**Background**

Owners of home pools clear leaves, insects and dust from the surface by hand, nearly every day in season. We sell garden and pool equipment online and want a solar robotic pool skimmer: a cordless floating robot that does this by itself. It reaches the buyer by parcel. Returns are our largest avoidable cost, so it must arrive whole and be repairable with a screwdriver.

**Goals**

- Skim at 8 m/min or more and turn away from walls without marking them.
- Hold 5 litres of debris, about 1 kg wet, and stop particles of 0.2 mm.
- Run for 36 hours from a full charge in outdoor use.
- Let the owner empty it without tools.
- Where a pool has shallow shelves, let the owner keep it out of water less than 125 mm deep.

**Constraints**

- Volume: 20,000 a year. A middle-priced product; cost matters, but less than a failure in the first season.
- Size: no more than 600 x 480 x 220 mm without its packaging.
- Mass: no more than 6.5 kg empty, carried by one person.
- Environment: full sun, chlorinated or salt water, a season afloat.
- Electronics sealed to IPX7 (IEC 60529).
- Moving parts in the water must be out of reach of a bather's hand.
- It must also charge from our 12 V adapter, which has a 5.5 x 2.1 mm plug.
- The maker has moulding, machining, sheet-metal and assembly shops, and the usual outside suppliers of castings, extrusions, rubber, foam, textiles, circuit boards and catalogue parts.

The designer's answer:

**What the pool asks of it**

Full and drained, the robot weighs 5.5 + 1 = 6.5 kg, or 64 N. That is the load on the handle, and 16 N on each of four feet. Lifted straight out, the handle also bears the water still in hulls and basket, which has to be worked out. At 9 m/min (0.15 m/s) that mass meets a wall with only 0.07 J, and the water aboard adds about as much. Sun, pool water and leaks are harder on it than force.

**Decisions**

1. **Two hulls with the basket between them.** A single hull needs a lift-out basket. Its 299 x 213 mm opening would take 0.064 m² from a solar panel of about 0.13 m². With two hulls, the basket slides out forwards under an unbroken panel.

2. **Flooded hulls on foam.** A sealed hull fails at its first crack. Here the hulls fill with water and two closed-cell floats carry the boat. Each has about 24,500 mm² of plan and 92 mm below the waterline, or 2.25 litres. Recesses take 0.25 litre from each, which leaves 4 litres for the pair. Submerged plastic and the drives displace the rest of the 5.5. The port recess houses the roller drive; the starboard one balances it.

3. **A roller in the mouth.** A passive mouth lets leaves drift out when the robot reverses. A 43 mm paddle roller straddles the waterline and sweeps the surface water under itself, over a lip and into the basket. At 60 rpm its tips move at 0.135 m/s, close to the boat's speed. Even at standstill, water drag is only about 3 blades x 0.05 N x 0.02 m = 3 mN m. The rest of the torque is for leaves.

4. **The roller's motor stays in the hull.** A motor on the basket would need a wet plug that the owner handles daily. Instead, a pinion at the tunnel wall meets a gear on the roller as the basket goes home. The worm stage (45:1) and the gears (16:12) make 60:1, so 3,600 rpm becomes 60. With the grease gone and the worm stage at 26 %, 5 mN m x 45 x 0.26, less 12 for the seal, still leaves nearly 0.06 N m at the roller.

5. **A lock that sets the gear mesh.** A quarter turn of the knob throws two bolts into the tunnel walls. Their ramps draw the basket the last 2.5 mm against stops near the gears, which sets the 28 mm centre distance. A rubber ring holds the knob by friction.

6. **Two propellers and no rudder.** A rudder does nothing at standstill, where the robot must turn from a wall. Two propellers 177 mm apart steer by their difference in speed. Skimming at 9 m/min takes an estimated 0.3 N; each propeller gives an estimated 1.9 N at its motor's rated 15 mN m.

7. **Wet-running thrusters.** The roller's 6 mm seal costs 12 mN m. Scaled to a 4 mm shaft, a seal would still take about 5 of each thruster's 15. So the stator is potted, and the rotor runs in water on plain bushes that don't swell.

8. **Four cells and a 20 W panel.** The pack holds 7.4 V x 5.2 Ah = 38 Wh. At an estimated average of 1.5 W that is 26 hours, and 36 hours takes 54 Wh. Six cells, 58 Wh, might just cover it in the dark, but add cost and weight. The panel supplies the missing 16 Wh in about an hour of full sun.

9. **A panel that can move.** Between 20 and 60 °C, 399 mm of ASA grows about 1.5 mm and the laminate about 0.2 mm. The laminate therefore has 1 mm of play all round and lies on foam tape 1.5 mm thick, which shears. Eight tabs hold its ends.

10. **Wheels and sonar for the walls.** Two ultrasonic pairs in the bow look 13° outward. Four soft toothed wheels stand 11.5 mm proud of the sides, and the front pair also leads the bow. But the stern stands about 25 mm behind the rear wheels, and a corner that juts into the pool can reach in between two wheels. So a soft strip, 8 mm wide and 5 mm thick, is glued along each side, round the stern and across the handle bar.

11. **Legs for shallow shelves.** Each leg extends 40 mm. The bow then needs 140 mm of water, so the robot grounds at the shelf's edge. A sprung hook should hold an extended leg to about 20 N, still to be tested.

12. **One dry box above the water.** Board and battery share a box on the tunnel roof. The lid has 14 screws, and its 2.6 mm gasket lies in a 2 mm groove, a squeeze of 23 % at the screws. A membrane vent relieves pressure. Eight leads plug in from outside, so a repair elsewhere never opens the box.

**Making 20,000 a year**

- **Shell, chassis, posts, nacelles, roller:** injection-moulded ASA, for sun and water. The chassis has 3 mm walls, and slides form its wheel slots and leg windows. The side recesses are separate mouldings, because no core could draw past them.
- **Hubs, legs, lock, roller cheeks, most gears:** acetal, for sliding and springing.
- **Propellers and guard:** glass-filled PP. The pinion is glass-filled PBT.
- **Basket:** PP, with 150 micron polyester mesh melted on.
- **Gear case:** ABS. **Electronics box:** flame-retardant PC-ABS.
- **Floats:** steam-moulded beads, drafted both ways from the widest plane.
- **Tyres:** TPU moulded round the hubs. **Strips:** one grey TPU extrusion, cut to length. **Button, cap, gaskets:** pressed silicone.
- **Worm and output shaft:** turned brass and 316 stainless; the shaft is ground under the seal.
- **Bought:** laminate, battery, motors, bearings, transducers, seal, connectors, vent and stainless screws.

**Leads**

- Thruster leads rise inside the struts, plug first: the way is 11 mm wide and the plug 10 mm.
- Pod leads run forward along the hull; combs carry the long leads aft.
- The panel and indicator leads have loops, so that the top can be set beside the hull.
- The eight outside sockets are alike and some leads can reach a neighbour's, so a laser mark beside each socket and a printed sleeve on its lead must bear the same number, J2 to J9; the model has neither yet. The battery plug has a different pitch from the others, so it fits no other header.

**Assembly and service**

1. Build and close the thrusters, roller drive and electronics box; pot the pods.
2. Glue the side and stern strips to the chassis, then fit wheels, pins, bow posts and rear brackets.
3. Screw on the charge socket, thrusters, guard and drive; add the pinion from the tunnel.
4. Lay in the floats, screw down the box and plug in the leads.
5. Lower the finished top and fix it with eight screws from below.
6. Click in the legs; slide in the basket and lock it.

Service runs the other way. The basket comes out without tools. Eight screws free the top, and eight more the guard and a thruster. The legs' hooks can be reached only with the top off.

**Check against the brief**

- **Size:** met, 526 x 434 x 189 mm over wheels, stern strip and panel tabs, within 600 x 480 x 220.
- **Mass:** met, 5.5 kg of the 6.5 allowed.
- **Debris:** the basket's inside is about 292 x 207 x 102 mm, or 6 litres to the roof. How much goes in before leaves choke the roller is to be tested.
- **0.2 mm particles:** met at the 150 micron mesh; how much drifts back out at the mouth is to be tested.
- **8 m/min:** to be tested; the thrust in hand is large, an estimated 3.8 N against 0.3.
- **36 hours:** to be tested, and only with sun. In the dark, about 26. The test must cover the pack's heat under the panel too, as lithium-ion cells shouldn't charge above about 45 °C.
- **Emptying without tools:** met; a quarter turn of the knob frees the basket.
- **Shallow water:** met, 140 mm at the bow with the legs out, against 125.
- **Walls:** turning away is to be tested, and whether the grey TPU leaves marks. Along a straight wall the wheels keep sides and bow off. When backing, the stern strip touches first, as it stands 4.6 mm behind the deck's edge. A corner that juts into the pool meets the strips on sides, stern and handle bar. If it comes in aslant between the bar and a front wheel, it can still touch a sensor pod: missed there. What would keep it off without standing in the sonar's way has to be worked out, and the model doesn't have it.
- **IPX7:** to be tested. Creep will lower the gasket squeeze between screws to an estimated 15 %.
- **Sun and pool water:** a season afloat is to be tested, also for the glue of the side strips, which lie under water.
- **Bathers:** missed in part. The cages stop a hand from astern, but not a finger, nor a hand from below ahead of them, and the roller is open at the mouth. The robot must be out of the water while people swim. Before release, the guard must close off each propeller to fingers from every side, and the roller must be put out of a hand's reach without keeping leaves out. What this costs in thrust and in leaves caught is to be tested. The model still lacks these changes to the guard and roller.
- **12 V adapter:** met by the 5.5 x 2.1 socket.
- **Parcel delivery:** to be tested, packed with legs in and basket locked.
- **Screwdriver repair:** met for thrusters and drive; the box, and the top with its taped panel, are replaced whole. A soft strip that comes off has to be glued on again, and a wheel's pressed pin pulled with pliers: missed there, until strips are screwed on and pins slip out.
- **Cost:** not costed; moulds, parts and assembly have to be priced at 20,000 a year.

Two more faults stay open. On uneven ground two legs may carry 32 N each and click in: the hooks need a stiffer tongue or a squarer upper flank. Inside the box, headers with the same number of ways are alike, so the tails must be checked before the lid goes on, until each header has a key of its own.

design.py (build123d, millimetres) builds the pieces and their assembly, and ends with product, the parts list, where each made piece names the folder of its shop programs. Its other words: bodies: what moves as one, the first standing still; joins: how the copies of a body hold; joints: a tree, each at 0 in the pose drawn; after: joints that move first; holds_by: the pair that keeps a setting, or hand, or load; lifted: off the floor for this move; stops: copies that meet at the end of a range; loops: pins that close a linkage; couples: gears, screws, belts and cables; followers: pushed along until they touch; cables: drawn only; order: each copy with the way it comes from, and how far; show: about six seconds of the product at work; comes_out: pulls right out; along: threaded on before the wire is fixed; limbs: a latch, tab or flap that bends as part of its piece; yearly: how many are made in a year; spec: the ratings, loads, sizes and flows of such a product; drives: what moves each axis; tools: tool points with their payload; balances: it walks, flies, swims or balances. Part 1 of 4:

FILE: design.py
"""Solar pool skimmer: two flooded hulls with foam floats, two stern propellers, a paddle roller and a slide-out basket.
x runs aft, z up; the port side is -y. The feet of the retracted legs stand on z = 0."""
import math
from functools import cache

from build123d import *


# Mouldings in general
WALL = 2.5  # upper shell
HULL_WALL = 3.0  # chassis
THIN = 2.2  # small mouldings
DRAFT = 1.0
CORE_DRAFT = 0.6  # bores, ribs and sliding faces
POST_DRAFT = 1.4  # tall hollow posts
SLIP = 0.15  # a moulded bore on a steel shaft
GAP = 0.3  # between mouldings that only lie beside each other

# ISO 7049 tapping screws ST2.9 in A4 stainless, and their bosses
SCREW_D, SCREW_L, SCREW_LONG = 2.9, 9.5, 13
PILOT, CLEAR, BOSS_D, BOSS_H, EAR_T = 2.4, 3.3, 6.4, 9.0, 3.0

# Hull and deck
KEEL_Z, SEAM_Z, LAP_Z, DECK_Z = 9, 44, 48, 170.5
BEAM, KEEL_BEAM = 205, 203  # half widths at the seam and at the keel
TUMBLEHOME = 4  # degrees that the sides lean in
SHOULDER_Z, SHOULDER_R, BILGE_R, CHINE_R, HEEL_R = 161, 11, 5, 7, 18
DECK_FLAT, DECK_R = 120, 400  # half width of the level deck, and the blend to its camber
EDGE_Z, END_SLOPE = 165, 0.13  # the deck falls to this height at bow and stern
LAP = 3.2  # the chassis' lip stands this far inside the shell's skin
BEAD_H, BEAD_OUT = 3, 0.5  # trim line along the shell's lower edge
FOREFOOT = [(-300, 96), (-239, KEEL_Z, 28)]  # x and z
STERN = [(250.5, 0, 900), (241.5, 128, 110), (195, 233)]  # half plan at STERN_Z
STERN_Z, STERN_RAKE = 160, 0.06
BROW = [(-259.3, 0, 1300), (-250.8, 133, 30), (-226, 163)]  # half plan of the handle bar at its lower edge
BROW_Z, BROW_DRAFT, BROW_END, BROW_BLEND = 150, 3, 150, 5.5
HANDLE = [(-198, -114, 9), (-198, 114, 9), (-232, 96, 14), (-238, 0, 800), (-232, -96, 14)]
HANDLE_DRAFT = 4
POST_X, POST_Y, POST_Z, POST_RAKE = -256, 200, 51, 0.3  # a point on the bow post's face, and its lean aft
POST_REACH = 37.2  # inward from the wheel's pin, up to the handle bar
TOE = 13  # degrees that posts, pods and wheel brackets are turned outward

# Side recess, along x and up the side from the seam
RECESS_RIM = [(-194, 0), (-108, 89, 75), (20, 91.5, 1500), (160, 87, 42), (173, 0)]
RECESS_FLOOR = [(-136, 0), (-61, 78, 20), (30, 78.5, 1500), (151, 76, 32), (165, 0)]
RECESS_SLOPE, RECESS_LAND, RECESS_FLANGE = 0.135, 1.2, 7

# Soft strips that meet walls and corners: one extrusion, cut to length and glued on
STRIP_W, STRIP_T = 8, 5
SIDE_STRIP_X, SIDE_STRIP_Z = (-230, 185), 32  # both ends reach under the wheels; height of its middle
STERN_STRIP_Y, STERN_STRIP_Z = 180, 149  # half width and lower edge, over the charge socket's niche
BAR_STRIP_Y, BAR_STRIP_Z = 140, 151  # the same on the handle bar

# Tunnel between the hulls: half plan at z = 0
ROOF_Z, MOUTH_Z, TUNNEL_DRAFT = 122, 147, 1.5
ROOF_TOP = ROOF_Z + HULL_WALL
TUNNEL = [(-280, 202), (-190, 131, 12), (-138, 131, 10), (-122, 115.5, 10), (100, 115.5, 12), (132, 134, 12), (200, 146, 40), (262, 170)]
ROOF_STEP = (-192, -176)
LEDGES = [(-74, -45, 20), (-14, 20, 5), (62, 96, 5)]  # the basket runs on these: both ends in x, and the fall of the ramp ahead
LEDGE_Y, LEDGE_Z, LEDGE_T, LEDGE_RAMP = 107.3, ROOF_Z - 4.5, 2.8, 25
KEEPER_X, KEEPER_Y, KEEPER_Z = (-181.45, -176.7), 141, (31, 45)  # pockets of the lock's bolts, port and starboard; their fore walls hold the gears in mesh
STOP_X, STOP_Y = -150, (113, 119)  # the basket's stops, close to the gears whose centres they set
DRAINS, DRAIN_D = [(-135, 165), (10, 160), (180, 165)], 7
SPRUE_AT, SPRUE_HOLE = (-5, 0), 11  # drilled in the roof where the sprue stood
TOWERS = [(-125, 82), (62, 74), (162, 30)]  # screw wells between chassis and shell
TOWER_Z, TOWER_D, WELL_D = 172, 11, 7
ROOF_RIBS = (-168, 120, 190)
BROW_SCREW = (-226, 128)

# Solar laminate and its seat
PANEL_X, PANEL_Z, PANEL_T = 15, 188, 3
PANEL_END, PANEL_CORNER, PANEL_Y, PANEL_BOW, PANEL_R = 205, 189.5, 170.5, 1150, 52
PANEL_PLAY = 0.5  # comes off the laminate and off the seat's opening: 1 mm all round for heat and tolerance
TAPE_L, TAPE_W, TAPE_T, TAPE_PITCH, TAPES = 320, 25, 1.5, 96, 4  # foam tape, which shears as the deck grows in the sun
PLATEAU_Z = PANEL_Z - PANEL_T - TAPE_T
CELL_PITCH, CELL_COLUMNS, CELL_ROWS = 69, 5, 6
JUNCTION, JUNCTION_Z = (70, 110), 175  # potted junction box under the laminate
SEAT_Z, SEAT_LAND, SEAT_RIM, SEAT_DRAFT, SEAT_DROP = 188.5, 1.8, 10, 4, 3
SEAT_RUN, RAMP_RUN = 0.8, 1.3  # run for each mm of fall, on the bevel and on the stern ramp
WING = (-86, -71, 108, 123, 192.5)  # x of root and tip, fore and aft; half width
RAMP = [(248.5, 0, 900), (241, 111, 3), (214.5, 121, 4)]
TABS_Y, TAB_W, TAB_OVER, TAB_T = (43, 128), 15, 4.5, 1.4
SEAT_SCREWS = [(-168, 159.5, 166.4), (-50, 181, 163.9), (85, 181, 163.9), (219, 108, 167.2)]  # x, y and top of the pad
PAD_T, DECK_RIBS = 4, (-150, -85, -20, 45, 150)
DECK_DRAINS = [(20, 182), (236, 100)]  # rain that runs under the seat leaves here
LIGHT_X, LIGHT_Y, LIGHT_L, LIGHT_W = 232, -4, 103, 5.6
LIGHT_WINDOW, COAMING_Z = (4.6, 101), 167.8  # way of the light guide through the deck, and the rim that keeps water out of it
BUTTON_X, BUTTON_Y, BUTTON_D = 227.5, 78, 22
BUTTON_RUN = 17.4  # the round button seen from above
BUTTON_SKIN, BUTTON_PLAY = 1.6, 0.1  # its springy top, and the gap over the switch

# Sensor pods
POD_AT, POD_L, POD_H, POD_ROLL, POD_PITCH = (-245, 175, 149.7), 38, 22, 6, 17.5
TRANSDUCER_D, TRANSDUCER_L, SLEEVE_D, BEZEL_D = 10, 7, 13, 16.4
POD_RESIN, POD_WIRE, LINK_D = 11.5, 2, 2  # depth of the potting; offset of the wires on a can's back, and the pair between the cans

# Guide wheels
WHEELS_X, WHEEL_Y, WHEEL_Z = (-247, 197.5), 191.5, 40
WHEEL_D, WHEEL_T, WHEEL_TEETH, WHEEL_TOOTH_H, HUB_D = 51, 11, 28, 2, 39
PIN_D, PIN_L = 4, 24  # ISO 2338
SLOT_Z, SLOT_Y, SLOT_REACH = (39.3, 54.8), 165, 27.5
BRACKET_Z, BRACKET_T, BRACKET_W, BRACKET_SCREWS = 51.6, 3, 9.4, (33, 45)

LEGS = [(-189, 169), (158, 163)]
LEG_W, LEG_D, LEG_H, LEG_WALL, FOOT_T, LEG_TRAVEL = 12, 16, 103, 1.8, 3, 40
TONGUE_ROOT, TONGUE_W, TONGUE_T = 67, 6.2, 3
CATCH_Z, CATCH_L, CATCH_H, CATCH_FLANK, CATCH_RAMP = 94, 3.4, 2.4, 50, 40  # the hook's square underside and size; degrees of its upper flank and of the socket's ramp
SOCKET_WAIST, SOCKET_PLAY, SOCKET_KEY = 65, 0.2, (3.6, 2.6)

# Thrusters; lengths run from the nacelle's aft face
THRUSTER_X, THRUSTER_Y, THRUSTER_Z = 181, 88.5, 59
NACELLE_D, NACELLE_L, STRUT_X, STRUT_L, STRUT_T = 35, 46, -28, 31, 16
STRUT_WAY, STRUT_LEAD, ROOF_HOLE = (26, 11), -37, 12  # the lead goes up here with its plug on
STRUT_SCREWS = [(STRUT_X + x, y) for x in (-12, 12) for y in (-24, 24)]
CAP_T, CAP_SCREW_R = 2.5, 21.2
STATOR_D, STATOR_BORE, STATOR_X = 30, 17, (-27, -2.2)
ROTOR_D, PROP_SHAFT_D, PROP_FLAT, BUSH_X = 16, 4, 1.5, (-30, 0)
BUSH_D, BUSH_L, BUSH_FLANGE, BUSH_T = 5.5, 4, 9.5, 0.75
PROP_D, PROP_PITCH, PROP_BLADES, PROP_T, PROP_HUB_D, PROP_HUB, PROP_X = 62, 50, 3, 2.2, 12.6, (7, 26), 16
PROP_SEAT = 21.5  # the shaft's end
BLADE = [(4, -2.6), (16, -10.5, 9), (28, -15.5, 6.5), (31.9, 0, 26), (28.4, 13, 6.5), (16, 10, 9), (4, 2.6)]  # seen along the shaft

# Propeller guard, in y and z
GUARD_X, GUARD_T, BAR_T = 214, 2.8, 2.2  # its parting line, frame and bars
GUARD_Z = (22, 77.5, ROOF_Z)  # foot, knee, head
GUARD_KNEE, GUARD_FOOT, GUARD_HEAD, GUARD_SIDE = 39, 63, 70, (144, 140)
BARS_Y, BAR_FOOT, BAR_HEAD = (63, 81.8, 100.6, 119.4), 19, 31
GUARD_AFT = [(226.5, 0, 600), (224.5, 70, 300), (217, 150)]
GUARD_FORE = [(208.5, 62, 20), (188, 122, 10), (188, 150)]
GUARD_SCREWS = [(201, 26), (182, 125)]

# Charge socket 5.5 x 2.1 in a niche of the stern
NICHE_X, NICHE_W, NICHE_Z, JACK_Z, JACK_D = 241, 56, 144, 134, 8
JACK_CAP, CAP_TAB, JACK_NUT_D, JACK_NUT_T = (28, 14, 5), (14, 9, 1.8), 11, 2
TETHER_Y, TETHER_D, TETHER_BARB, CAP_TRAVEL = -10, 2.6, 4.4, 10  # the cap's tail, which slides in the niche's wall

# Basket, roller and lock
BASKET_X, BASKET_Y, BASKET_Z = (-178.6, 120), 106.4, (17, ROOF_Z - 1)  # at its rim
RIM_Y, WEIR_Z, SIDE_X = 111.3, 52, -160
COMB_AF, COMB_PITCH, MESH_T = 33, 37, 0.3  # honeycomb floor
WINDOW_W, WINDOW_PITCH, WINDOW_Z = 22, 27, (29, 110)  # slots of the rear wall
BASKET_TRAVEL = 340
ROLLER_X, ROLLER_Z, ROLLER_D, ROLLER_Y = -185, 94, 43, 107.3
PADDLES, PADDLE_T, PADDLE_SLOTS, PADDLE_SLOT_PITCH, PADDLE_SLOT_L, PADDLE_SLOT_R = 6, 2.4, 8, 25.5, 17, (12, 18)
JOURNAL_D, SPIGOT_D, SPIGOT_AF, SPIGOT_END = 6, 8, 6.4, 116.8
CHEEK_Y = (107.8, 121)
CHEEK = [(-184.5, 19.4, 3), (-146, 19.4, 5), (-146, 75, 5), (-168, 75, 3), (-173, 82), (-184.5, 82)]
CHEEK_SCREWS, CHEEK_SEAT = [(-155, 28.5), (-155, 66)], 113  # bosses of the basket that locate each cheek, and where they end
LIP_X, LIP_BACK, LIP_Z, LIP_Y = -187, -177.4, (18.5, 52.7), (121, 104)  # half widths below and above
LIP_TAB = (21, 14, 13)  # half widths and lower edge of the bulge under the knob
LIP_SCREWS, LUG_X, LUG_W = (-90, -45, 45, 90), -170.5, 8  # lugs that reach through the basket's wall and are screwed down inside
KNOB_Z, KNOB_D, KNOB_L, KNOB_FLUTES, STEM_D, STEM_AF = 32, 27, 11, 10, 8.2, 5.6
RING_BORE, RING_CORD = 8, 1.5  # the O-ring that holds the knob by friction, squeezed 17 %
CRANK_X, CRANK_D, CRANK_THROW, CRANK_PIN = (-184.6, -182), 22, 5.5, 4
BOLT_X, BOLT_Z, BOLT_TIP, BOLT_RAMP = (-181.4, -177.8), (4, 10), 139.5, (5, 2.5)

# Roller drive, all of it. Its frame: x aft, y up, z outboard, from the case's floor on the output axis.
SPUR_MODULE, SPUR_ANGLE, PINION_TEETH, GEAR_TEETH, GEAR_Y, BACKLASH = 2, 25, 12, 16, (109, 116.5), 0.2
PINION_TIP, GEAR_TIP, SPUR_ROOT = 1.1, 1.15, 1.5  # in modules: the tips run nearly to a point and find the gaps as the basket goes home; grit has room at the roots
DRIVE_X, DRIVE_Y = ROLLER_X + SPUR_MODULE * (PINION_TEETH + GEAR_TEETH) / 2, -134
WORM_MODULE, WORM_WHEEL_TEETH, WORM_D, WORM_L, WORM_HUB, WORM_HUB_D, WORM_WHEEL_T = 0.6, 45, 8, 11, 4, 6, 5
MOTOR_SEAT_D, MOTOR_KNURL_D, MOTOR_KNURL_RIDGES = 2.015, 2.08, 8  # the shaft's knurled end, on which the worm is pressed
WORM_X, WORM_Z, WORM_LEAD = (WORM_MODULE * WORM_WHEEL_TEETH + WORM_D) / 2 + 0.05, 16.5, math.pi * WORM_MODULE
CASE = [(-16, -12, 12), (2, -32, 8), (2, -59, 5), (33.5, -59, 5), (33.5, 40.8, 5), (6, 40.8, 5), (-16, 12, 14)]  # inside, at the rim
CASE_H, CASE_SCREWS = 30, [(41.3, 8), (37.5, 44.8), (3, 48), (-18.5, 21.5), (-14.5, -25.5), (-2, -63), (37.5, -63), (41.3, -28)]
CASE_MOUNTS, CASE_GLAND_X = [(12, -23), (26, -23)], 20
OUTPUT_D, OUTPUT_FLAT, OUTPUT_END_D, OUTPUT_Z = 6, 2.5, 4, (-20.5, -13.5, 12, 24, 29)  # end, flat, flat, shoulder, end
OUTPUT_THREAD, OUTPUT_DRILL = 7, 9  # depths of its M3 hole
CLIP_Z, CLIP_GROOVE_D, CLIP_GROOVE_W, CLIP_D, CLIP_T = 21.5, 4, 0.8, 9, 0.7  # DIN 6799: it keeps the shaft from sliding inboard
SEAL_D, SEAL_W, SEAL_Z, NOSE_D = 16, 7, -8, 21
BEARING_D, BEARING_W, BEARING_Z = 13, 5, (1, 24)  # 686 and 624
SEAT_GRIP = 2.8  # the straight land at the bottom of a seat; the rest is drafted
MOTOR_D, MOTOR_L, MOTOR_FACE, MOTOR_SHAFT_D, MOTOR_SHAFT_L, MOTOR_HOLES, MOTOR_BOSS_D = 24.4, 30.8, -18, 2, 29, 17, 6.4
MOTOR_PLATE_W, MOTOR_PLATE_T, MOTOR_THREAD, MOTOR_TAGS = 27, 2, 4, (1, 4, 7)
STEADY_Y, STEADY_W, STEADY_T = 7.8, 10, 3  # the bearing beyond the worm
GROOVE_W, GROOVE_H, GASKET_W, GASKET_H, LAND, FLANGE_T = 3.2, 2, 2, 2.6, 1.3, 4  # gaskets of 40 Shore A, squeezed 23 % at the screws and 19 % between them; 15 % once the lids have crept
LID_H, LID_SPIGOT = 8, 4  # a lid's rim stands over the gasket and its spigot hangs inside: together they are its beam from screw to screw

# Electronics box, all of it
BOX_X, BOX_Y, BOX_H, BOX_R = (-145, 41), 54, 42, 7  # inside, at the rim; its weight trims the boat
BOX_RIM = ROOF_TOP + BOX_H
BOX_MOUNTS = [(x, y) for x in (BOX_X[0] - 11, BOX_X[1] + 11) for y in (-42, 42)]
GLAND_D, GLAND_H, VENT_X = 12, 21, -94  # M12 x 1.5: the drive's gland and the box's vent
PORT_PITCH, PORT_Z, PORT_D, PORT_H, LEAD_PLUG_L = 26, ROOF_TOP + 29, 10, 8, 38  # sealed M8 sockets (IEC 61076-2-104) with an M10 x 0.75 panel thread
PORTS_X = [BOX_X[1] - 18 - k * PORT_PITCH for k in (3, 2, 1, 0)]
PORT_CORD, PORT_GROOVE = 1, 0.75  # the O-ring under a socket's flange, squeezed 25 %
LID_RIBS = [PORTS_X[0] + (2 * k - 0.5) * PORT_PITCH for k in (-1, 0, 1, 2)]
LID_SCREWS = [(x, s * y) for x, y in (*[(x, BOX_Y + 7.8) for x in LID_RIBS], (BOX_X[0] - 3.5, BOX_Y + 3.5), (BOX_X[0] - 7.8, 24), (BOX_X[1] + 7.8, 24)) for s in (-1, 1)]
LEAD_D = 3.5  # sheathed leads
SADDLE_X, SADDLE_LANES = 104, [(103, PORT_Z - 1), (109.5, PORT_Z - 4)]  # combs that carry the long leads; y and z of each
BATTERY_X, BATTERY = BOX_X[0] + 40, (74, 69, 20)  # four 18650 cells side by side
BOARD_X, BOARD_Z, BOARD_L, BOARD_W, BOARD_T = BOX_X[1] - 54, ROOF_TOP + 6.8, 102, 100, 1.6
BOARD_HOLES = [(x, y) for x in (-46.5, 46.5) for y in (-22, 22)]
BATTERY_PLUG_AT, BATTERY_PLUG_ANGLE = (-45, 0), 90  # J1, on the board
BATTERY_PLUG_PITCH, BATTERY_PLUG_H, BATTERY_PIN_HOLE, BATTERY_WIRE_D = 3.96, 16.5, 1.7, 1.8  # JST VH on AWG 20: a series of its own, so that the battery fits no other header
PLUG_Y, PLUG_PITCH, PLUG_W, PLUG_H = 35.5, 2.5, 5.8, 9.8  # JST XH
PLUGS = {  # reference: x and y on the board, ways, angle
    "J2": (PORTS_X[1] - BOARD_X, PLUG_Y, 2, 0),  # solar laminate
    "J3": (PORTS_X[2] - BOARD_X, -PLUG_Y, 2, 0),  # charge socket
    "J4": (PORTS_X[3] - BOARD_X, -PLUG_Y, 3, 0),  # port thruster
    "J5": (PORTS_X[3] - BOARD_X, PLUG_Y, 3, 0),  # starboard thruster
    "J6": (PORTS_X[0] - BOARD_X, -PLUG_Y, 3, 0),  # roller motor
    "J7": (PORTS_X[1] - BOARD_X, -PLUG_Y, 4, 0),  # port pod
    "J8": (PORTS_X[0] - BOARD_X, PLUG_Y, 4, 0),  # starboard pod
    "J9": (PORTS_X[2] - BOARD_X, PLUG_Y, 4, 0),  # indicator board
}
INDICATOR_X, INDICATOR_Y, INDICATOR_Z, INDICATOR_L, INDICATOR_W = BUTTON_X, 15, 153.4, 150, 17
INDICATOR_PEGS, INDICATOR_LEAD, INDICATOR_PEG_D, SWITCH_H = (-55, 86), 60, 2.5, 5  # y of the pegs that place it, and of its lead
LAMPS = 6
LAMP_PLACES = [(LIGHT_X - INDICATOR_X, LIGHT_Y - INDICATOR_Y + (k - (LAMPS - 1) / 2) * LIGHT_L / LAMPS) for k in range(LAMPS)]  # on the board, as are the next
BALLAST_PLACES = [(x - 3.5, y) for x, y in LAMP_PLACES]  # a resistor beside each lamp
CHIP_PLACES = [(5.5, 60), (5.5, 65), (-3, 32), (-3, 36)]  # the button's resistor and capacitor, the lamps' transistor and its resistor
TRAY_SCREWS, TRAY_WALL, TRAY_PLAY, POTTING = (-67.5, 97.5), 1.6, 0.8, 3  # its tray; the resin stands this deep over and under the board
TRAY_Z, TRAY_RIM = INDICATOR_Z - POTTING - TRAY_WALL, INDICATOR_Z + BOARD_T + POTTING

# Floats
FLOAT_X = (-171, 148.5, 197)  # nose, heel and tail; the boat floats upright and 1.3 degrees down by the stern: z 100 at the roller, 108 at the propellers (1.6 radii over their shafts)
TRIM_X, TRIM_Y, TRIM_Z = (-100, 130), 168, 46  # a rebate under the starboard float balances the roller drive and its room on the port side
FLOAT_Z, FLOAT_Y = (KEEL_Z + HULL_WALL, 60, 135), (196.6, 198.5, 183)  # foot, waist and head, and the outer side there
FLOAT_RIBS = (-70, -10, 50, 110)


# Features. An outline is a list of corners (u, v) or (u, v, radius), taken across the axis in the order x, y, z.

def tan(degrees):
    return math.tan(math.radians(degrees))


def point(axis, u, v, level):
    return Vector(*{"X": (level, u, v), "Y": (u, level, v), "Z": (u, v, level)}[axis])


def both(half):
    """A whole outline from the half with v >= 0."""
    return [*half, *[(p[0], -p[1], *p[2:]) for p in half[::-1] if p[1]]]


def across(half):
    """A whole outline from the half with u >= 0."""
    return [*half, *[(-p[0], *p[1:]) for p in half[::-1] if p[0]]]


def rect(u0, u1, v0, v1, r=0):
    return [(u0, v0, r), (u1, v0, r), (u1, v1, r), (u0, v1, r)]


def pairs(places):
    """Each place and its twin on the other side."""
    return [(p[0], s * p[1], *p[2:]) for p in places for s in (-1, 1)]


def corners(outline, inset=0.0):
    """The outline's corners, moved in by inset: place, way in, way out and radius."""
    flat = [Vector(p[0], p[1]) for p in outline]
    hand = math.copysign(1, sum(a.cross(b).Z for a, b in zip(flat, flat[1:] + flat[:1])))
    for before, here, after, given in zip(flat[-1:] + flat, flat, flat[1:] + flat[:1], outline):
        a, b = (here - before).normalized(), (after - here).normalized()
        radius = given[2] if len(given) > 2 else 0
        inward = Vector(-a.Y - b.Y, a.X + b.X) * (hand / (1 + a.dot(b)))
        yield here + inward * inset, a, b, radius and max(radius - inset * hand * math.copysign(1, a.cross(b).Z), 0.3)


def contour(outline, level, axis="Z", inset=0.0):
    """The closed wire of an outline, with its corners rounded."""
    runs = []
    for here, a, b, radius in corners(outline, inset):
        half = math.acos(max(min(a.dot(b), 1), -1)) / 2
        spots = [here - a * radius * math.tan(half), here + (b - a).normalized() * radius * (1 / math.cos(half) - 1), here + b * radius * math.tan(half)] if radius else [here]
        runs.append([point(axis, p.X, p.Y, level) for p in spots])
    edges = []
    for run, following in zip(runs, runs[1:] + runs[:1]):
        edges += [Edge.make_three_point_arc(*run)] if len(run) > 1 else []
        edges.append(Edge.make_line(run[-1], following[0]))
    return Wire(edges)


class Stack(BasePartObject):
    """A ruled loft through sections (outline, level, inset)."""

    def __init__(self, sections, axis="Z", mode=Mode.ADD):
        super().__init__(Solid.make_loft([contour(outline, level, axis, inset) for outline, level, inset in sections], ruled=True), mode=mode)


class Pad(BasePartObject):
    """An outline extruded from start to end; it narrows toward the end by the draft."""

    def __init__(self, outline, start, end, draft=0.0, axis="Z", inset=0.0, mode=Mode.ADD):
        first = contour(outline, start, axis, inset)
        if draft:
            solid = Solid.make_loft([first, contour(outline, end, axis, inset + abs(end - start) * tan(draft))], ruled=True)
        else:
            solid = Solid.extrude(Face(first), point(axis, 0, 0, end - start))
        super().__init__(solid, mode=mode)


class Pegs(BasePartObject):
    """Round bosses or holes of diameter d at start, one at each place; they narrow toward the end by the draft."""

    def __init__(self, d, start, end, draft=0.0, at=((0, 0),), axis="Z", mode=Mode.ADD):
        length = abs(end - start)
        planes = [Plane(point(axis, p[0], p[1], start), z_dir=point(axis, 0, 0, end - start)) for p in at]
        solids = [Solid.make_cone(d / 2, d / 2 - length * tan(draft), length, plane) if draft else Solid.make_cylinder(d / 2, length, plane) for plane in planes]
        super().__init__(Compound(solids), mode=mode)


class Turned(BasePartObject):
    """An outline of (radius, level) revolved about the axis."""

    def __init__(self, outline, axis="Z", mode=Mode.ADD):
        if axis == "Z":
            section = contour(outline, 0, "Y")
        else:
            section = contour([(p[1], p[0], *p[2:]) for p in outline] if axis == "X" else outline, 0, "Z")
        super().__init__(Solid.revolve(Face(section), 360, getattr(Axis, axis)), mode=mode)


CUT, KEEP = Mode.SUBTRACT, Mode.INTERSECT


def oval(u, v, length, width):
    """A slot with round ends, lying along u."""
    return rect(u - length / 2, u + length / 2, v - width / 2, v + width / 2, min(length, width) / 2 - 0.1)


def involute_gear(module, teeth, backlash, angle=20, addendum=1.0, dedendum=1.25):
    """The face of an involute wheel, with a tooth on +x."""
    pitch = module * teeth / 2
    base, root, tip = pitch * math.cos(math.radians(angle)), pitch - dedendum * module, pitch + addendum * module
    roll = lambda r: math.tan(math.acos(min(base / r, 1))) - math.acos(min(base / r, 1))
    half = lambda r: (math.pi * module / 2 - backlash) / (2 * pitch) + roll(pitch) - roll(r)
    edges = []
    for k in range(teeth):
        spot = lambda r, side, n=k: Vector(r, 0).rotate(Axis.Z, 360 * n / teeth + side * math.degrees(half(r)))
        low = max(base, root)
        flank = (low, (low + tip) / 2, tip)
        edges += [Edge.make_line(spot(root, -1), spot(low, -1))] if low > root else []
        edges += [Edge.make_three_point_arc(*[spot(r, -1) for r in flank]), Edge.make_line(spot(tip, -1), spot(tip, 1))]
        edges += [Edge.make_three_point_arc(*[spot(r, 1) for r in flank[::-1]])]
        edges += [Edge.make_line(spot(low, 1), spot(root, 1))] if low > root else []
        edges += [Edge.make_line(spot(root, 1), spot(root, -1, k + 1))]
    return Face(Wire(edges))


# The skin. Each body takes a depth under the outer surface, so that one shape gives outside, inside and parting.

def side_y(z):
    return BEAM - (z - SEAM_Z) * tan(TUMBLEHOME)


def post_x(y, z):
    return POST_X + POST_RAKE * (z - POST_Z) + tan(TOE) * (y - POST_Y)


def tunnel_y(y, z):
    return y - z * tan(TUNNEL_DRAFT)


def stern_plan(z):
    return both([*[(p[0] + STERN_RAKE * (z - STERN_Z), *p[1:]) for p in STERN], (-330, STERN[-1][1])])


@cache
def canopy(depth):
    """Sides, shoulders and cambered deck, running out past bow and stern."""
    plan = both([(-258.5, 0, 1300), (-250, 135, 90), (-180, 290), (158, 290), (229.5, 128, 110), (238.5, 0, 900)])
    with BuildPart() as skin:
        Pad(across([(side_y(20), 20), (side_y(SHOULDER_Z), SHOULDER_Z, SHOULDER_R), (DECK_FLAT, DECK_Z, DECK_R)]), -320, 320, axis="X", inset=depth)
        Stack([(plan, 30, -60), (plan, EDGE_Z - 6 - depth, -6 / END_SLOPE), (plan, EDGE_Z + 7 - depth, 7 / END_SLOPE)], mode=KEEP)
    return skin.part


@cache
def stern(depth):
    """All that lies ahead of the raked, bowed stern."""
    with BuildPart() as ahead:
        Stack([(stern_plan(z), z, depth) for z in (KEEL_Z + depth, 230)])
        fillet([e for e in ahead.faces().sort_by(Axis.Z)[0].edges() if e.center().X > 100], HEEL_R - depth)
    return ahead.part


@cache
def behind_posts(depth):
    """All that lies behind the faces of the two bow posts."""
    plan = lambda z: both([(post_x(120, z), 120), (post_x(225, z), 225), (330, 225)])
    with BuildPart() as behind:
        Stack([(plan(z), z, depth) for z in (SEAM_Z - 10, 200)])
    return behind.part


@cache
def brow(depth):
    with BuildPart() as bar:
        plan = both([*BROW, (-150, BROW[-1][1])])
        Pad(plan, BROW_Z, 180, BROW_DRAFT, inset=depth)
        edge = contour(plan, EDGE_Z, inset=(EDGE_Z - BROW_Z) * tan(BROW_DRAFT) + depth).edges()
        path = Wire([e for e in edge if e.center().X < BROW[-1][0] - 2])
        hand = math.copysign(1, Vector(0, 0, 1).cross(path % 0).X)
        with BuildSketch(Plane(path @ 0, x_dir=Vector(0, 0, hand).cross(path % 0), z_dir=(path % 0) * hand)):
            with BuildLine():  # the blend of the upper edge, which runs out just above the deck
                Bezier((-0.6, -BROW_BLEND), (0, 0), (BROW_BLEND, 1.4))
                Polyline((BROW_BLEND, 1.4), (9, 2.4), (9, 20), (-5, 20), (-5, -BROW_BLEND), (-0.6, -BROW_BLEND))
            make_face()
        sweep(path=path, mode=CUT)
    return bar.part


@cache
def brow_room():
    """The hollow behind the handle bar; it cuts the bar's wall off beside each pod."""
    edge = [(BROW[0][0] + WALL, 0, BROW[0][2]), (BROW[1][0] + WALL - 0.1, BROW[1][1] - 1, 27), (-236.8, BROW_END - 3.8), (-244, BROW_END + 2.2), (-244, 220), (-140, 220)]
    with BuildPart() as room:
        Pad(both(edge), BROW_Z - 1, 180, BROW_DRAFT)
    return room.part


def panel_outline(aft=0.0):
    """The laminate's outline; aft stretches its stern end."""
    return both([(PANEL_X - PANEL_END, 0, PANEL_BOW), (PANEL_X - PANEL_CORNER, PANEL_Y, PANEL_R), (PANEL_X + PANEL_CORNER + aft, PANEL_Y, PANEL_R), (PANEL_X + PANEL_END + aft, 0, PANEL_BOW)])


@cache
def plateau(depth):
    with BuildPart() as raised:
        Pad(panel_outline(), PLATEAU_Z - depth, 157 - depth, -6, inset=1.2 + depth)
    return raised.part


@cache
def bevel(drop):
    """The sloping top of the panel seat, flatter at the stern."""
    fall = 36
    with BuildPart() as slope:
        Stack([(panel_outline(), SEAT_Z - drop, -SEAT_LAND), (panel_outline(fall * (RAMP_RUN - SEAT_RUN)), SEAT_Z - drop - fall, -SEAT_LAND - fall * SEAT_RUN)])
    return slope.part


@cache
def seat_plan(depth):
    """The upright band round the panel seat, with a wing on each side and the stern ramp."""
    side, fore, aft, r = PANEL_Y + SEAT_RIM, PANEL_X - PANEL_CORNER - SEAT_RIM + 0.9, PANEL_X + PANEL_CORNER + SEAT_RIM - 3, PANEL_R + SEAT_RIM - 3
    half = [(PANEL_X - PANEL_END - SEAT_RIM, 0, PANEL_BOW), (fore, side, r + 3), (WING[0], side, 8), (WING[1], WING[4], 8), (WING[2], WING[4], 8), (WING[3], side, 8), (aft, side, r), *RAMP[::-1]]
    with BuildPart() as band:
        Stack([(both(half), z, depth + (z - EDGE_Z - 5) * tan(SEAT_DRAFT)) for z in (155, 192)])
    return band.part


@cache
def tunnel(out):
    """The tunnel, grown by out: flared cheeks, high mouth, level roof, and rounded corners in the stern arch."""
    def section(z, arch, cove, rise):
        half = [*TUNNEL[:-1], (TUNNEL[-1][0], TUNNEL[-1][1] - z / 10 - arch)]
        return both(half), z + out * rise, z * tan(TUNNEL_DRAFT) + cove - out
    with BuildPart() as way:
        Stack([*([section(-10, 0, -out, 0), section(KEEL_Z, 0, -out, 1), section(KEEL_Z + 5, 0, 0, 1)] if out else [section(-10, 0, 0, 0)]), section(ROOF_Z - 12, 0, 0, 0), section(ROOF_Z - 4, 5, 0, 0.3), section(ROOF_Z + 1, 17, 0, 1.1), section(MOUTH_Z - 8, 17, 0, 0.7), section(MOUTH_Z, 17, 7, 1)])
        Pad([(-300, -20), (300, -20), (300, ROOF_Z), (ROOF_STEP[1], ROOF_Z, 10), (ROOF_STEP[0] - 8, MOUTH_Z + 8), (-300, MOUTH_Z + 8)], -230, 230, axis="Y", inset=-out, mode=KEEP)
    return way.part


@cache
def pockets(out):
    """The keepers of the lock's bolts and the niche of the charge socket, grown by out."""
    with BuildPart() as hollows:
        for side, top in zip((-1, 1), KEEPER_Z):
            keeper = [(KEEPER_X[0] - 11, 120), (KEEPER_X[0], 131), (KEEPER_X[0], KEEPER_Y), (KEEPER_X[1], KEEPER_Y), (KEEPER_X[1], 120)]
            Pad([(x, side * y) for x, y in keeper], top + out, 0, -CORE_DRAFT, inset=-out)
        Stack([(rect(NICHE_X + z / 60 - JACK_Z / 60, 270, -half, half, 4), z, -out) for z, half in ((ROOF_Z - 2, NICHE_W / 2 + 4), (NICHE_Z + out, NICHE_W / 2 - 5))])
    return hollows.part


@cache
def hull(depth):
    """Both hull bottoms as one tub that ends at the seam; its inside runs on far above."""
    top = BEAM - 0.7
    if depth:  # the inside rises steeply behind the lap
        section = [(BEAM - LAP - 1.6 + 160 * tan(DRAFT), 200), (BEAM - LAP - 1.6, SEAM_Z - 5), (KEEL_BEAM - depth * 1.15, KEEL_Z + depth, BILGE_R - depth)]
    else:
        section = [(top, SEAM_Z), (KEEL_BEAM, KEEL_Z, BILGE_R)]
    with BuildPart() as tub:
        Pad(across(section), -320, 320, axis="X")
        Pad([(-300, 220), *FOREFOOT, (300, KEEL_Z), (300, 220)], -230, 230, axis="Y", inset=depth, mode=KEEP)
    return tub.part


def wheel_slots():
    """The four corner slots of the guide wheels, each opening toward its end of the boat."""
    with BuildPart() as slots:
        for x, way in zip(WHEELS_X, (-1, 1)):
            for side in (-1, 1):
                with BuildPart():
                    Pad(rect(side * SLOT_Y, side * 225, *SLOT_Z), x - way * 32, x + way * 40, -CORE_DRAFT, "X")
                    Pad(rect(x - SLOT_REACH, x + SLOT_REACH, side * 150, side * 230), SLOT_Z[0] - 2, SLOT_Z[1] + 2, -2, mode=KEEP)
    return slots.part


def bracket_frame(x, side):
    """At a guide wheel's pin, with x toward the middle of the boat."""
    return Pos(x, side * WHEEL_Y) * Rot(0, 0, -side * TOE if x < 0 else 180 + side * TOE)


def bracket_screws():
    return [tuple((bracket_frame(x, side) * Pos(reach, 0)).position)[:2] for x in WHEELS_X for side in (-1, 1) for reach in BRACKET_SCREWS]


def strut_screws():
    return [(THRUSTER_X + x, side * THRUSTER_Y + y) for side in (-1, 1) for x, y in STRUT_SCREWS]


def case_mounts():
    return [(DRIVE_X + x, DRIVE_Y - z) for x, z in CASE_MOUNTS]


def side_frame(side):
    """On the leaning side at the seam: x aft, y up the side; z points out on the port side."""
    return Pos(0, side * BEAM, SEAM_Z) * Rot(90 + side * TUMBLEHOME, 0, 0)


def ended(outline, height):
    """A recess outline whose two legs end at that height over the seam."""
    foot = lambda a, b: (a[0] + (b[0] - a[0]) * height / b[1], height)
    return [foot(outline[0], outline[1]), *outline[1:-1], foot(outline[-1], outline[-2])]


def sunk(outline):
    return ended(outline, -12)


def side_notches():
    """The arches in the shell's sides that take the recessed panels."""
    with BuildPart() as notches:
        arch = [(p[0], SEAM_Z + p[1] * math.cos(math.radians(TUMBLEHOME)), *p[2:]) for p in sunk(RECESS_RIM)]
        for side in (-1, 1):
            Pad(arch, side * 195, side * 215, axis="Y", inset=-RECESS_LAND - 0.25)
    return notches.part


def shell_wheel_notches():
    with BuildPart() as notches:
        for x, y in pairs([(x, WHEEL_Y) for x in WHEELS_X]):
            Pad([(x - SLOT_REACH - 1, SLOT_Z[0]), (x + SLOT_REACH + 1, SLOT_Z[0]), (x + SLOT_REACH + 0.2, SLOT_Z[1] + 0.1, 3), (x - SLOT_REACH - 0.2, SLOT_Z[1] + 0.1, 3)], y - 25, y + 25, axis="Y")
    return notches.part


@cache
def shell_bounds():
    with BuildPart() as bounds:
        add(behind_posts(0))
        add(brow(0))
        add(stern(0), mode=KEEP)
    return bounds.part


def deck_windows():
    return [(rect(JUNCTION[0] - 17, JUNCTION[0] + 17, JUNCTION[1] - 12, JUNCTION[1] + 12, 3), PLATEAU_Z), (oval(LIGHT_X, LIGHT_Y, *LIGHT_WINDOW), EDGE_Z),
            (oval(BUTTON_X, BUTTON_Y, 9, 9), EDGE_Z), *[(oval(x, y, 5, 5), EDGE_Z) for x, y in pairs(DECK_DRAINS)]]


def make_upper_shell():
    under = PLATEAU_Z - WALL
    with BuildPart() as shell:
        add(canopy(0))
        add(plateau(0))
        Pad(across([(side_y(40) + BEAD_OUT, 40), (side_y(SEAM_Z + BEAD_H) + BEAD_OUT, SEAM_Z + BEAD_H - 0.4), (side_y(SEAM_Z + BEAD_H) - 1, SEAM_Z + BEAD_H + 0.8)]), -270, 260, axis="X")
        add(canopy(WALL), mode=CUT)
        add(plateau(WALL), mode=CUT)
        Pad(rect(-330, 330, -230, 230), 0, SEAM_Z, mode=CUT)
        with BuildPart():  # front wall of the handle bar, and the sleeve of the hand slot
            add(brow(0))
            add(brow_room(), mode=CUT)
            Pad(HANDLE, DECK_Z, BROW_Z, HANDLE_DRAFT, inset=-WALL)
            Pegs(BOSS_D, BROW_Z, DECK_Z, -CORE_DRAFT, pairs([BROW_SCREW]))
            add(canopy(WALL / 2), mode=KEEP)
        add(shell_bounds(), mode=KEEP)
        Stack([(HANDLE, BROW_Z - 1, (DECK_Z - BROW_Z + 1) * tan(HANDLE_DRAFT)), (HANDLE, DECK_Z - 4, 4 * tan(HANDLE_DRAFT)), (HANDLE, DECK_Z + 1, -1.6)], mode=CUT)
        add(side_notches(), mode=CUT)  # the recesses are mouldings of their own, since no core draws past them
        add(shell_wheel_notches(), mode=CUT)

        with BuildPart():  # coaming
            Pad(oval(LIGHT_X, LIGHT_Y, *LIGHT_WINDOW), COAMING_Z, EDGE_Z - 3, -DRAFT, inset=-1.4)
            add(canopy(WALL / 2), mode=CUT)
        tray_bosses = [(INDICATOR_X, y) for y in TRAY_SCREWS]
        with BuildPart():  # what hangs inside
            Pegs(BOSS_D, TRAY_Z + EAR_T, DECK_Z, -CORE_DRAFT, tray_bosses)
            add(canopy(WALL / 2), mode=KEEP)
            for x in DECK_RIBS:
                Pad(rect(x - 0.75, x + 0.75, -130, 130), under + 0.5, under - 5, CORE_DRAFT)
            for x, y in pairs([(x, 150) for x in FLOAT_RIBS]):  # these hold the floats down
                Pad(rect(x - 1.1, x + 1.1, y - 13, y + 13), under + 0.5, FLOAT_Z[2] - 0.5, CORE_DRAFT)
            Pegs(BOSS_D, TOWER_Z, under + 0.5, -CORE_DRAFT, pairs(TOWERS))
            for x, y, z in pairs(SEAT_SCREWS):
                Pegs(7.4, z - PAD_T / 2, z, DRAFT, [(x, y)])
                Pegs(7.4, z - PAD_T / 2, z - PAD_T, DRAFT, [(x, y)])
        with BuildPart(mode=CUT):  # pilots, drains, and ways for the laminate's junction box, the light guide and the button
            Pegs(PILOT, BROW_Z, BROW_Z + 14, CORE_DRAFT, pairs([BROW_SCREW]))
            Pegs(PILOT, TOWER_Z, under, CORE_DRAFT, pairs(TOWERS))
            Pegs(PILOT, TRAY_Z + EAR_T, TRAY_Z + EAR_T + 11, CORE_DRAFT, tray_bosses)
            for x, y, z in pairs(SEAT_SCREWS):
                Pegs(CLEAR, z - PAD_T, z, at=[(x, y)])
            for outline, z in deck_windows():
                Pad(outline, z + 6, z - 6, -CORE_DRAFT)
    return shell.part


def recess(depth, grow):
    """The dish of the side recess, depth under its face, in the side's own frame."""
    floor = Plane((0, BEAD_H, -0.4 - depth), x_dir=(1, 0, 0), z_dir=(0, RECESS_SLOPE, 1))
    rim = contour(ended(RECESS_RIM, BEAD_H), 0.05 - depth, inset=-grow)
    return Solid.make_loft([rim, floor * contour([(p[0], p[1] - BEAD_H, *p[2:]) for p in ended(RECESS_FLOOR, BEAD_H)], 0, inset=-grow + 0.01)], ruled=True)


def make_port_side_panel():
    with BuildPart() as panel:
        Pad(sunk(RECESS_RIM), 0, -WALL, inset=-RECESS_LAND)
        with BuildPart():  # flange that is welded behind the shell's wall
            Pad(sunk(RECESS_RIM), -WALL, -WALL - 1.8, inset=-RECESS_FLANGE)
            Pad(sunk(RECESS_RIM), -WALL, -WALL - 1.8, inset=1, mode=CUT)
            Pad(rect(-220, 200, -30, LAP_Z - SEAM_Z + 4), 0, -10, mode=CUT)
        add(recess(WALL - 0.2, 0.8))
        Pad([(0, -1), (0, BEAD_OUT), (BEAD_H - 0.6, BEAD_OUT), (BEAD_H - 0.1, 0), (BEAD_H - 0.1, -1)], RECESS_RIM[0][0] + 1, RECESS_RIM[-1][0], axis="X")
        add(recess(0, 0), mode=CUT)
        Pad(rect(-230, 210, -30, GAP), 5, -10, mode=CUT)
    return panel.part


def make_starboard_side_panel():
    with BuildPart() as panel:
        add(make_port_side_panel().mirror(Plane.XY))
    return panel.part


def make_side_strip():
    """z = 0 lies on the hull's side."""
    with BuildPart() as strip:
        Pad(rect(*SIDE_STRIP_X, -STRIP_W / 2, STRIP_W / 2), 0, STRIP_T)
    return strip.part


def make_stern_strip():
    low, high = STERN_STRIP_Z, STERN_STRIP_Z + STRIP_W
    with BuildPart() as strip:
        Stack([(stern_plan(z), z, -STRIP_T) for z in (low, high)])
        add(stern(0), mode=CUT)
        Pad(rect(200, 270, -STERN_STRIP_Y, STERN_STRIP_Y), low - 1, high + 1, mode=KEEP)
    return strip.part


def make_bar_strip():
    plan, low, high = both([*BROW, (-150, BROW[-1][1])]), BAR_STRIP_Z, BAR_STRIP_Z + STRIP_W
    with BuildPart() as strip:
        Pad(plan, low, high, BROW_DRAFT, inset=(low - BROW_Z) * tan(BROW_DRAFT) - STRIP_T)
        Pad(plan, BROW_Z, 180, BROW_DRAFT, mode=CUT)
        Pad(rect(-300, -200, -BAR_STRIP_Y, BAR_STRIP_Y), low - 1, high + 1, mode=KEEP)
    return strip.part


def tab_outlines():
    """The eight tabs that reach over the laminate's ends."""
    edge = contour(panel_outline(), 0)
    for way in (-1, 1):
        for y in (-TABS_Y[1], -TABS_Y[0], *TABS_Y):
            spot = max(edge.intersect(Axis((0, y, 0), (1, 0, 0))).vertices(), key=lambda v: way * v.X)
            along = edge.tangent_at(spot.center())
            out = Vector(along.Y, -along.X) * math.copysign(1, along.Y * way)
            yield [(*tuple(spot.center() + along * a + out * b)[:2], r) for a, b, r in ((-TAB_W / 2, 1.6, 0), (-TAB_W / 2 + 1, -TAB_OVER, 1.5), (TAB_W / 2 - 1, -TAB_OVER, 1.5), (TAB_W / 2, 1.6, 0))]


def light_prism(grow):
    with BuildPart() as prism:
        Pad(oval(LIGHT_X, LIGHT_Y, LIGHT_W, LIGHT_L), 160, 190, DRAFT, inset=-grow - 0.25)
    return prism.part


def button_prism(grow):
    with BuildPart() as prism:
        with BuildSketch(Plane.XY.offset(155)):
            with Locations((BUTTON_X, BUTTON_Y)):
                Ellipse(BUTTON_RUN / 2 + grow, BUTTON_D / 2 + grow)
        extrude(amount=40)
    return prism.part


def make_panel_seat():
    with BuildPart() as seat:
        add(bevel(0))
        add(seat_plan(0), mode=KEEP)
        with BuildPart(mode=CUT):
            add(bevel(SEAT_DROP))
            add(seat_plan(THIN), mode=KEEP)
        Pad(rect(-300, 300, -WING[4] - 0.5, WING[4] + 0.5), 150, 200, mode=KEEP)  # an upright land for the gates
        Pad(panel_outline(), 180, 192, inset=-PANEL_PLAY, mode=CUT)
        add(canopy(-0.1), mode=CUT)
        with BuildPart():
            for x, y, z in pairs(SEAT_SCREWS):
                Pegs(BOSS_D - 0.6, z, SEAT_Z, -CORE_DRAFT, [(x, y)])
            add(bevel(SEAT_DROP / 2), mode=KEEP)
            for outline in tab_outlines():
                Pad(outline, PANEL_Z, PANEL_Z + TAB_T)
        with BuildPart(mode=CUT):
            for x, y, z in pairs(SEAT_SCREWS):
                Pegs(8, z - 3, z, at=[(x, y)])
                Pegs(PILOT, z, z + 9.8, CORE_DRAFT, [(x, y)])
            add(light_prism(0.05))
            add(button_prism(0))
    return seat.part


def make_light_guide():
    with BuildPart() as guide:
        add(light_prism(0))
        add(bevel(0), mode=KEEP)
        with BuildPart():  # flange, bonded under the ramp
            add(light_prism(1.5))
            add(bevel(SEAT_DROP + 0.05), mode=KEEP)
        add(bevel(SEAT_DROP + 1.6), mode=CUT)
        with BuildPart():  # blade down to the lamps
            Pad(rect(LIGHT_X - 1.2, LIGHT_X + 1.2, LIGHT_Y - LIGHT_L / 2 + 3, LIGHT_Y + LIGHT_L / 2 - 3), TRAY_RIM + 0.5, 180, -DRAFT)
            add(bevel(SEAT_DROP), mode=KEEP)
    return guide.part


def make_button():
    """A hollow cap. Its skirt is clamped between deck and ramp, so that only its top gives, and springs back."""
    with BuildPart() as button:
        add(button_prism(0.15))
        add(bevel(-0.3), mode=KEEP)
        add(canopy(0.3), mode=CUT)
        with BuildPart():  # flange under the ramp
            add(button_prism(1.3))
            add(bevel(SEAT_DROP), mode=KEEP)
            add(bevel(SEAT_DROP + 1.2), mode=CUT)
        with BuildPart(mode=CUT):
            add(button_prism(-1.7))
            add(bevel(BUTTON_SKIN - 0.3), mode=KEEP)
        with BuildPart():  # stem over the switch
            Pegs(4.5, INDICATOR_Z + BOARD_T + SWITCH_H + BUTTON_PLAY, SEAT_Z, -2, [(BUTTON_X, BUTTON_Y)])
            add(bevel(BUTTON_SKIN / 2), mode=KEEP)
    return button.part


def make_solar_laminate():
    with BuildPart() as panel:
        Pad(panel_outline(), PANEL_Z - PANEL_T, PANEL_Z, inset=PANEL_PLAY)
        with BuildSketch(Plane.XY.offset(PANEL_Z)):
            with Locations((PANEL_X, 0)):
                with GridLocations(CELL_PITCH, 0, CELL_ROWS - 1, 1):
                    Rectangle(1, 2 * PANEL_Y + 2)
                with GridLocations(0, CELL_PITCH, 1, CELL_COLUMNS - 1):
                    Rectangle(2 * PANEL_END, 1)
        extrude(amount=-0.3, mode=CUT)
        Pad(rect(JUNCTION[0] - 15, JUNCTION[0] + 15, JUNCTION[1] - 10, JUNCTION[1] + 10, 2), PANEL_Z - PANEL_T, JUNCTION_Z)
    return panel.part


def make_panel_tape():
    with BuildPart() as tape:
        Pad(rect(-TAPE_L / 2, TAPE_L / 2, -TAPE_W / 2, TAPE_W / 2), 0, TAPE_T)
    return tape.part


@cache
def chassis_bounds():
    """The chassis above the seam: inside the shell, behind the posts, and under the handle bar."""
    with BuildPart() as bounds:
        add(behind_posts(WALL + 0.1))
        Pad(both([BROW[0], BROW[1], (-237.8, BROW_END - 1.2), (-200, BROW_END - 1.2)]), MOUTH_Z - 1, BROW_Z + 1, inset=1)
        add(canopy(LAP), mode=KEEP)
        Pad(rect(-330, 330, -230, 230), 0, SEAM_Z, mode=CUT)
    return bounds.part


def socket_outline(x, y):
    return rect(x - LEG_W / 2 - SOCKET_PLAY, x + LEG_W / 2 + SOCKET_PLAY, y - LEG_D / 2 - SOCKET_PLAY, y + LEG_D / 2 + SOCKET_PLAY)


def keyed_socket(x, y):
    """A socket's bore. The key on its inboard wall lets the leg in one way round only."""
    side, wide, deep, (key_w, key_h) = math.copysign(1, y), LEG_W / 2 + SOCKET_PLAY, LEG_D / 2 + SOCKET_PLAY, SOCKET_KEY
    return [(x + u, y + side * v) for u, v in across([(key_w / 2, key_h - deep), (key_w / 2, -deep), (wide, -deep), (wide, deep)])]


def catch_window(x):
    """Takes the hook of an extended leg; its square sill is the stop."""
    return rect(x - TONGUE_W / 2 - 0.6, x + TONGUE_W / 2 + 0.6, CATCH_Z - LEG_TRAVEL, CATCH_Z - LEG_TRAVEL + CATCH_L - 0.2)


def catch_notch(x, y):
    """Takes the hook of a retracted leg; a pull on the leg cams it down the sloping sill."""
    side, corner = math.copysign(1, y), LEG_D / 2 + CATCH_H - 0.6
    sill = [(y + side * (corner + out), CATCH_Z - 0.05 + out / tan(CATCH_RAMP)) for out in (-2.5, 2.5)]
    with BuildPart() as notch:
        Pad([*sill, *[(v, LEG_H + 2) for v, z in sill[::-1]]], x - LEG_W, x + LEG_W, axis="X")
        Pad(rect(x - TONGUE_W / 2 - 0.6, x + TONGUE_W / 2 + 0.6, y - LEG_D, y + LEG_D), CATCH_Z - 5, LEG_H + 2, -DRAFT, mode=KEEP)
    return notch.part


def ledge_top(x0, x1, fall, over=0.0):
    """A ledge's upper face in x and z, from the nose of its ramp; over carries it on at both ends."""
    return [(x0 - fall / tan(LEDGE_RAMP) - over, LEDGE_Z - fall - over * tan(LEDGE_RAMP)), (x0, LEDGE_Z), (x1 + over, LEDGE_Z)]

def ledge(x0, x1, fall, side):
    """Its nose runs out into the wall, so that it has no square end."""
    top, wall = ledge_top(x0, x1, fall), tunnel_y(TUNNEL[3][1], LEDGE_Z - fall)
    with BuildPart() as shelf:
        Pad([*top, *[(x, z - LEDGE_T) for x, z in top[::-1]]], side * LEDGE_Y, side * (wall + 1), axis="Y")
        Pad([(top[0][0], side * wall), (top[0][0], side * LEDGE_Y), (top[0][0] + 8, side * LEDGE_Y)], LEDGE_Z - fall - 5, LEDGE_Z + 1, mode=CUT)
    return shelf.part


def ledge_window(x0, x1, fall, side, grow=0.0):
    """The core reaches through the roof to the top of each ledge."""
    top, low, high = ledge_top(x0, x1, fall, 3), LEDGE_Z - fall - 1, ROOF_TOP + 1
    plan = lambda rise: rect(top[0][0] + 2.5 - rise * tan(3), x1 + 0.5 + rise * tan(3), side * (LEDGE_Y - 0.5 - rise * tan(3)), side * (tunnel_y(TUNNEL[3][1], low) + 0.15 + rise * tan(DRAFT)))
    with BuildPart() as window:
        Stack([(plan(z - low), z, -grow) for z in (low, high)])
        Pad([*top, (top[-1][0], high), (top[0][0], high)], -150, 150, axis="Y", mode=KEEP)
    return window.part


def ledges():
    return [(*run, side) for run in LEDGES for side in (-1, 1)]


def make_chassis():
    floor = KEEL_Z + HULL_WALL
    with BuildPart() as chassis:
        add(hull(0))
        add(stern(0), mode=KEEP)
        add(tunnel(0), mode=CUT)
        walls = [f for f in chassis.faces() if abs(f.normal_at().Z + math.sin(math.radians(TUNNEL_DRAFT))) < 0.02 and abs(f.center().Y) < KEEL_BEAM or f.center().X > TUNNEL[-2][0] and f.normal_at().Y * f.center().Y < 0]
        rims = [e for f in walls for e in f.edges()]
        fillet([e for e in rims if rims.count(e) == 1 and e.bounding_box().max.Z < SEAM_Z - 1], CHINE_R)
        with BuildPart():
            add(chassis_bounds())
            add(stern(0), mode=KEEP)
            add(tunnel(0), mode=CUT)
        add(pockets(0), mode=CUT)
        with BuildPart(mode=CUT):  # the room inside
            add(hull(HULL_WALL))
            Pad(rect(-330, 330, -230, 230), LAP_Z, 220)
            add(stern(HULL_WALL), mode=KEEP)
            add(tunnel(HULL_WALL), mode=CUT)
            add(pockets(HULL_WALL), mode=CUT)
        Pad(HANDLE, MOUTH_Z - 1, BROW_Z + 1, inset=(DECK_Z - BROW_Z) * tan(HANDLE_DRAFT), mode=CUT)

        # guide wheels: slots, and the bosses of their pins
        pins, pin_foot = pairs([(x, WHEEL_Y) for x in WHEELS_X]), BRACKET_Z + BRACKET_T - PIN_L
        add(wheel_slots(), mode=CUT)
        with BuildPart():
            Pegs(7.4, WHEEL_Z - 0.2, KEEL_Z, -CORE_DRAFT, pins)
            add(hull(HULL_WALL / 2), mode=KEEP)
            add(stern(HULL_WALL / 2), mode=KEEP)
        with BuildPart():  # ribs lead a knock on a wheel into the hull
            with Locations([bracket_frame(x, side) for x in WHEELS_X for side in (-1, 1)]):
                Pad(rect(-12, 0, -2.6, 2.6), SLOT_Z[0] - 1, KEEL_Z, -CORE_DRAFT)
                Pad(rect(0, BRACKET_SCREWS[-1], -0.8, 0.8), SLOT_Z[0] - 1, KEEL_Z, -CORE_DRAFT)
                Pad(rect(-0.8, 0.8, -18, 18), SLOT_Z[0] - 1, KEEL_Z, -CORE_DRAFT)
            add(Pos(0, 0, HULL_WALL / 2) * hull(0), mode=KEEP)
            add(stern(HULL_WALL / 2), mode=KEEP)
            add(tunnel(HULL_WALL / 2), mode=CUT)

        hung, wall_y = strut_screws() + pairs(GUARD_SCREWS), tunnel_y(TUNNEL[3][1], LEDGE_Z)
        with BuildPart():  # what stands inside
            for x, y in pairs(LEGS):  # leg sockets
                Pad(socket_outline(x, y), LEG_H + 1, floor - 1, -CORE_DRAFT, inset=-2)
                Pad(socket_outline(x, y), KEEL_Z + 1, FOOT_T, 5, inset=-3)
            Pegs(BOSS_D, BRACKET_Z, floor - 1, -POST_DRAFT, bracket_screws())
            with Locations([bracket_frame(WHEELS_X[0], side) for side in (-1, 1)]):  # a web joins each bow post to its leg socket
                Pad(rect(BRACKET_SCREWS[-1], BRACKET_SCREWS[-1] + 8, -1.6, 1.6), BRACKET_Z - 0.5, floor - 1, -CORE_DRAFT)
            Pegs(BOSS_D, BOX_RIM - FLANGE_T, ROOF_TOP - 1, -POST_DRAFT, BOX_MOUNTS)
            Pegs(BOSS_D, ROOF_TOP + BOSS_H, ROOF_TOP - 1, -CORE_DRAFT, case_mounts())
            Pegs(BOSS_D, ROOF_Z + 10.5, ROOF_TOP - 1, -DRAFT, hung)  # thrusters and guard hang from these
            Pegs(TOWER_D, TOWER_Z, ROOF_TOP - 1, -POST_DRAFT, pairs(TOWERS))  # screw wells of the shell
            for run in ledges():
                add(ledge(*run))
            for side in (-1, 1):  # each float lies between this rib and a leg's socket
                Pad(rect(FLOAT_X[0] - 2.2, FLOAT_X[0], side * (KEEPER_Y + 7), side * (KEEL_BEAM - 8)), floor - 1, 22, DRAFT)
            for x in ROOF_RIBS:
                Pad(rect(x - 1, x + 1, -wall_y - 2, wall_y + 2), ROOF_TOP - 1, ROOF_TOP + 7, DRAFT)
            for side in (-1, 1):  # the basket stops on these
                Pad(rect(STOP_X, STOP_X + 2.4, side * STOP_Y[0], side * (tunnel_y(TUNNEL[2][1], ROOF_Z) + 1.5)), ROOF_Z + 1, ROOF_Z - 6, DRAFT)
            for side in (-1, 1):  # the leads lie in these combs
                Pad(rect(SADDLE_X - 0.8, SADDLE_X + 0.8, side * (SADDLE_LANES[0][0] - 5), side * (SADDLE_LANES[1][0] + 5)), PORT_Z + 3, ROOF_TOP - 1, -CORE_DRAFT)

        with BuildPart(mode=CUT):  # bores and windows
            for x, y in pairs(LEGS):
                Stack([(keyed_socket(x, y), z, -abs(z - SOCKET_WAIST) * tan(CORE_DRAFT - 0.05)) for z in (0, SOCKET_WAIST, LEG_H + 2)])
                Pad(catch_window(x), y, y + math.copysign(14, y), axis="Y")
                add(catch_notch(x, y))
            for run in ledges():
                add(ledge_window(*run))
            for at, top, below in ((bracket_screws(), BRACKET_Z, 0), (BOX_MOUNTS, BOX_RIM - FLANGE_T, ROOF_Z - 1)):  # tall posts are hollow up to the pilot
                Pegs(3.2, top - 10, below, -DRAFT, at)
                Pegs(PILOT, top, top - 11, CORE_DRAFT, at)
            Pegs(PIN_D - 0.06, WHEEL_Z, pin_foot, at=pins)
            Pegs(PIN_D + 0.5, WHEEL_Z, WHEEL_Z - 0.6, 25, pins)
            Pegs(PIN_D + 0.6, pin_foot - 1.5, 0, -DRAFT, pins[2:])
            Pegs(PIN_D - 0.8, pin_foot, pin_foot - 3, DRAFT, pins[:2])
            Pegs(WELL_D, TOWER_Z - HULL_WALL, ROOF_Z - 1, -POST_DRAFT, pairs(TOWERS))
            Pegs(CLEAR, TOWER_Z, TOWER_Z - HULL_WALL - 1, at=pairs(TOWERS))
            Pegs(CLEAR, MOUTH_Z - 1, BROW_Z + 1, at=pairs([BROW_SCREW]))
            Pegs(PILOT, ROOF_Z, ROOF_Z + 8.2, CORE_DRAFT, hung)
            Pegs(PILOT, ROOF_TOP + BOSS_H, ROOF_TOP, CORE_DRAFT, case_mounts())
            for y, z in [(side * y, z) for y, z in SADDLE_LANES for side in (-1, 1)]:
                Pad(rect(SADDLE_X - 3, SADDLE_X + 3, y - LEAD_D / 2 - 0.1, y + LEAD_D / 2 + 0.1), z - LEAD_D / 2 - 0.1, PORT_Z + 4, -DRAFT)
            Pegs(DRAIN_D, 0, floor + 1, at=pairs(DRAINS))
            Pegs(SPRUE_HOLE, ROOF_Z - 1, ROOF_TOP + 1, at=[SPRUE_AT])
            Pegs(ROOF_HOLE, ROOF_Z - 1, ROOF_TOP + 1, at=pairs([(THRUSTER_X + STRUT_X - (STRUT_WAY[0] - STRUT_WAY[1]) / 2, THRUSTER_Y)]))
            Pegs(NOSE_D + 0.1, DRIVE_Y - 1, DRIVE_Y + 10, at=[(DRIVE_X, ROLLER_Z)], axis="Y")
            Pegs(JACK_D + 0.2, NICHE_X - 6, NICHE_X + 2, at=[(0, JACK_Z)], axis="X")
            Pegs(TETHER_D + 0.5, NICHE_X - 6, NICHE_X + 2, at=[(TETHER_Y, JACK_Z)], axis="X")
    return chassis.part


def post_frame():
    """At the starboard front wheel's pin, with x aft along the pod's axis."""
    return bracket_frame(WHEELS_X[0], 1)


def pod_frame(side):
    """At the middle of a pod's face, with x aft along its axis."""
    return Pos(POD_AT[0], side * POD_AT[1], POD_AT[2]) * Rot(0, 0, -side * TOE) * Rot(-side * POD_ROLL, 0, 0)
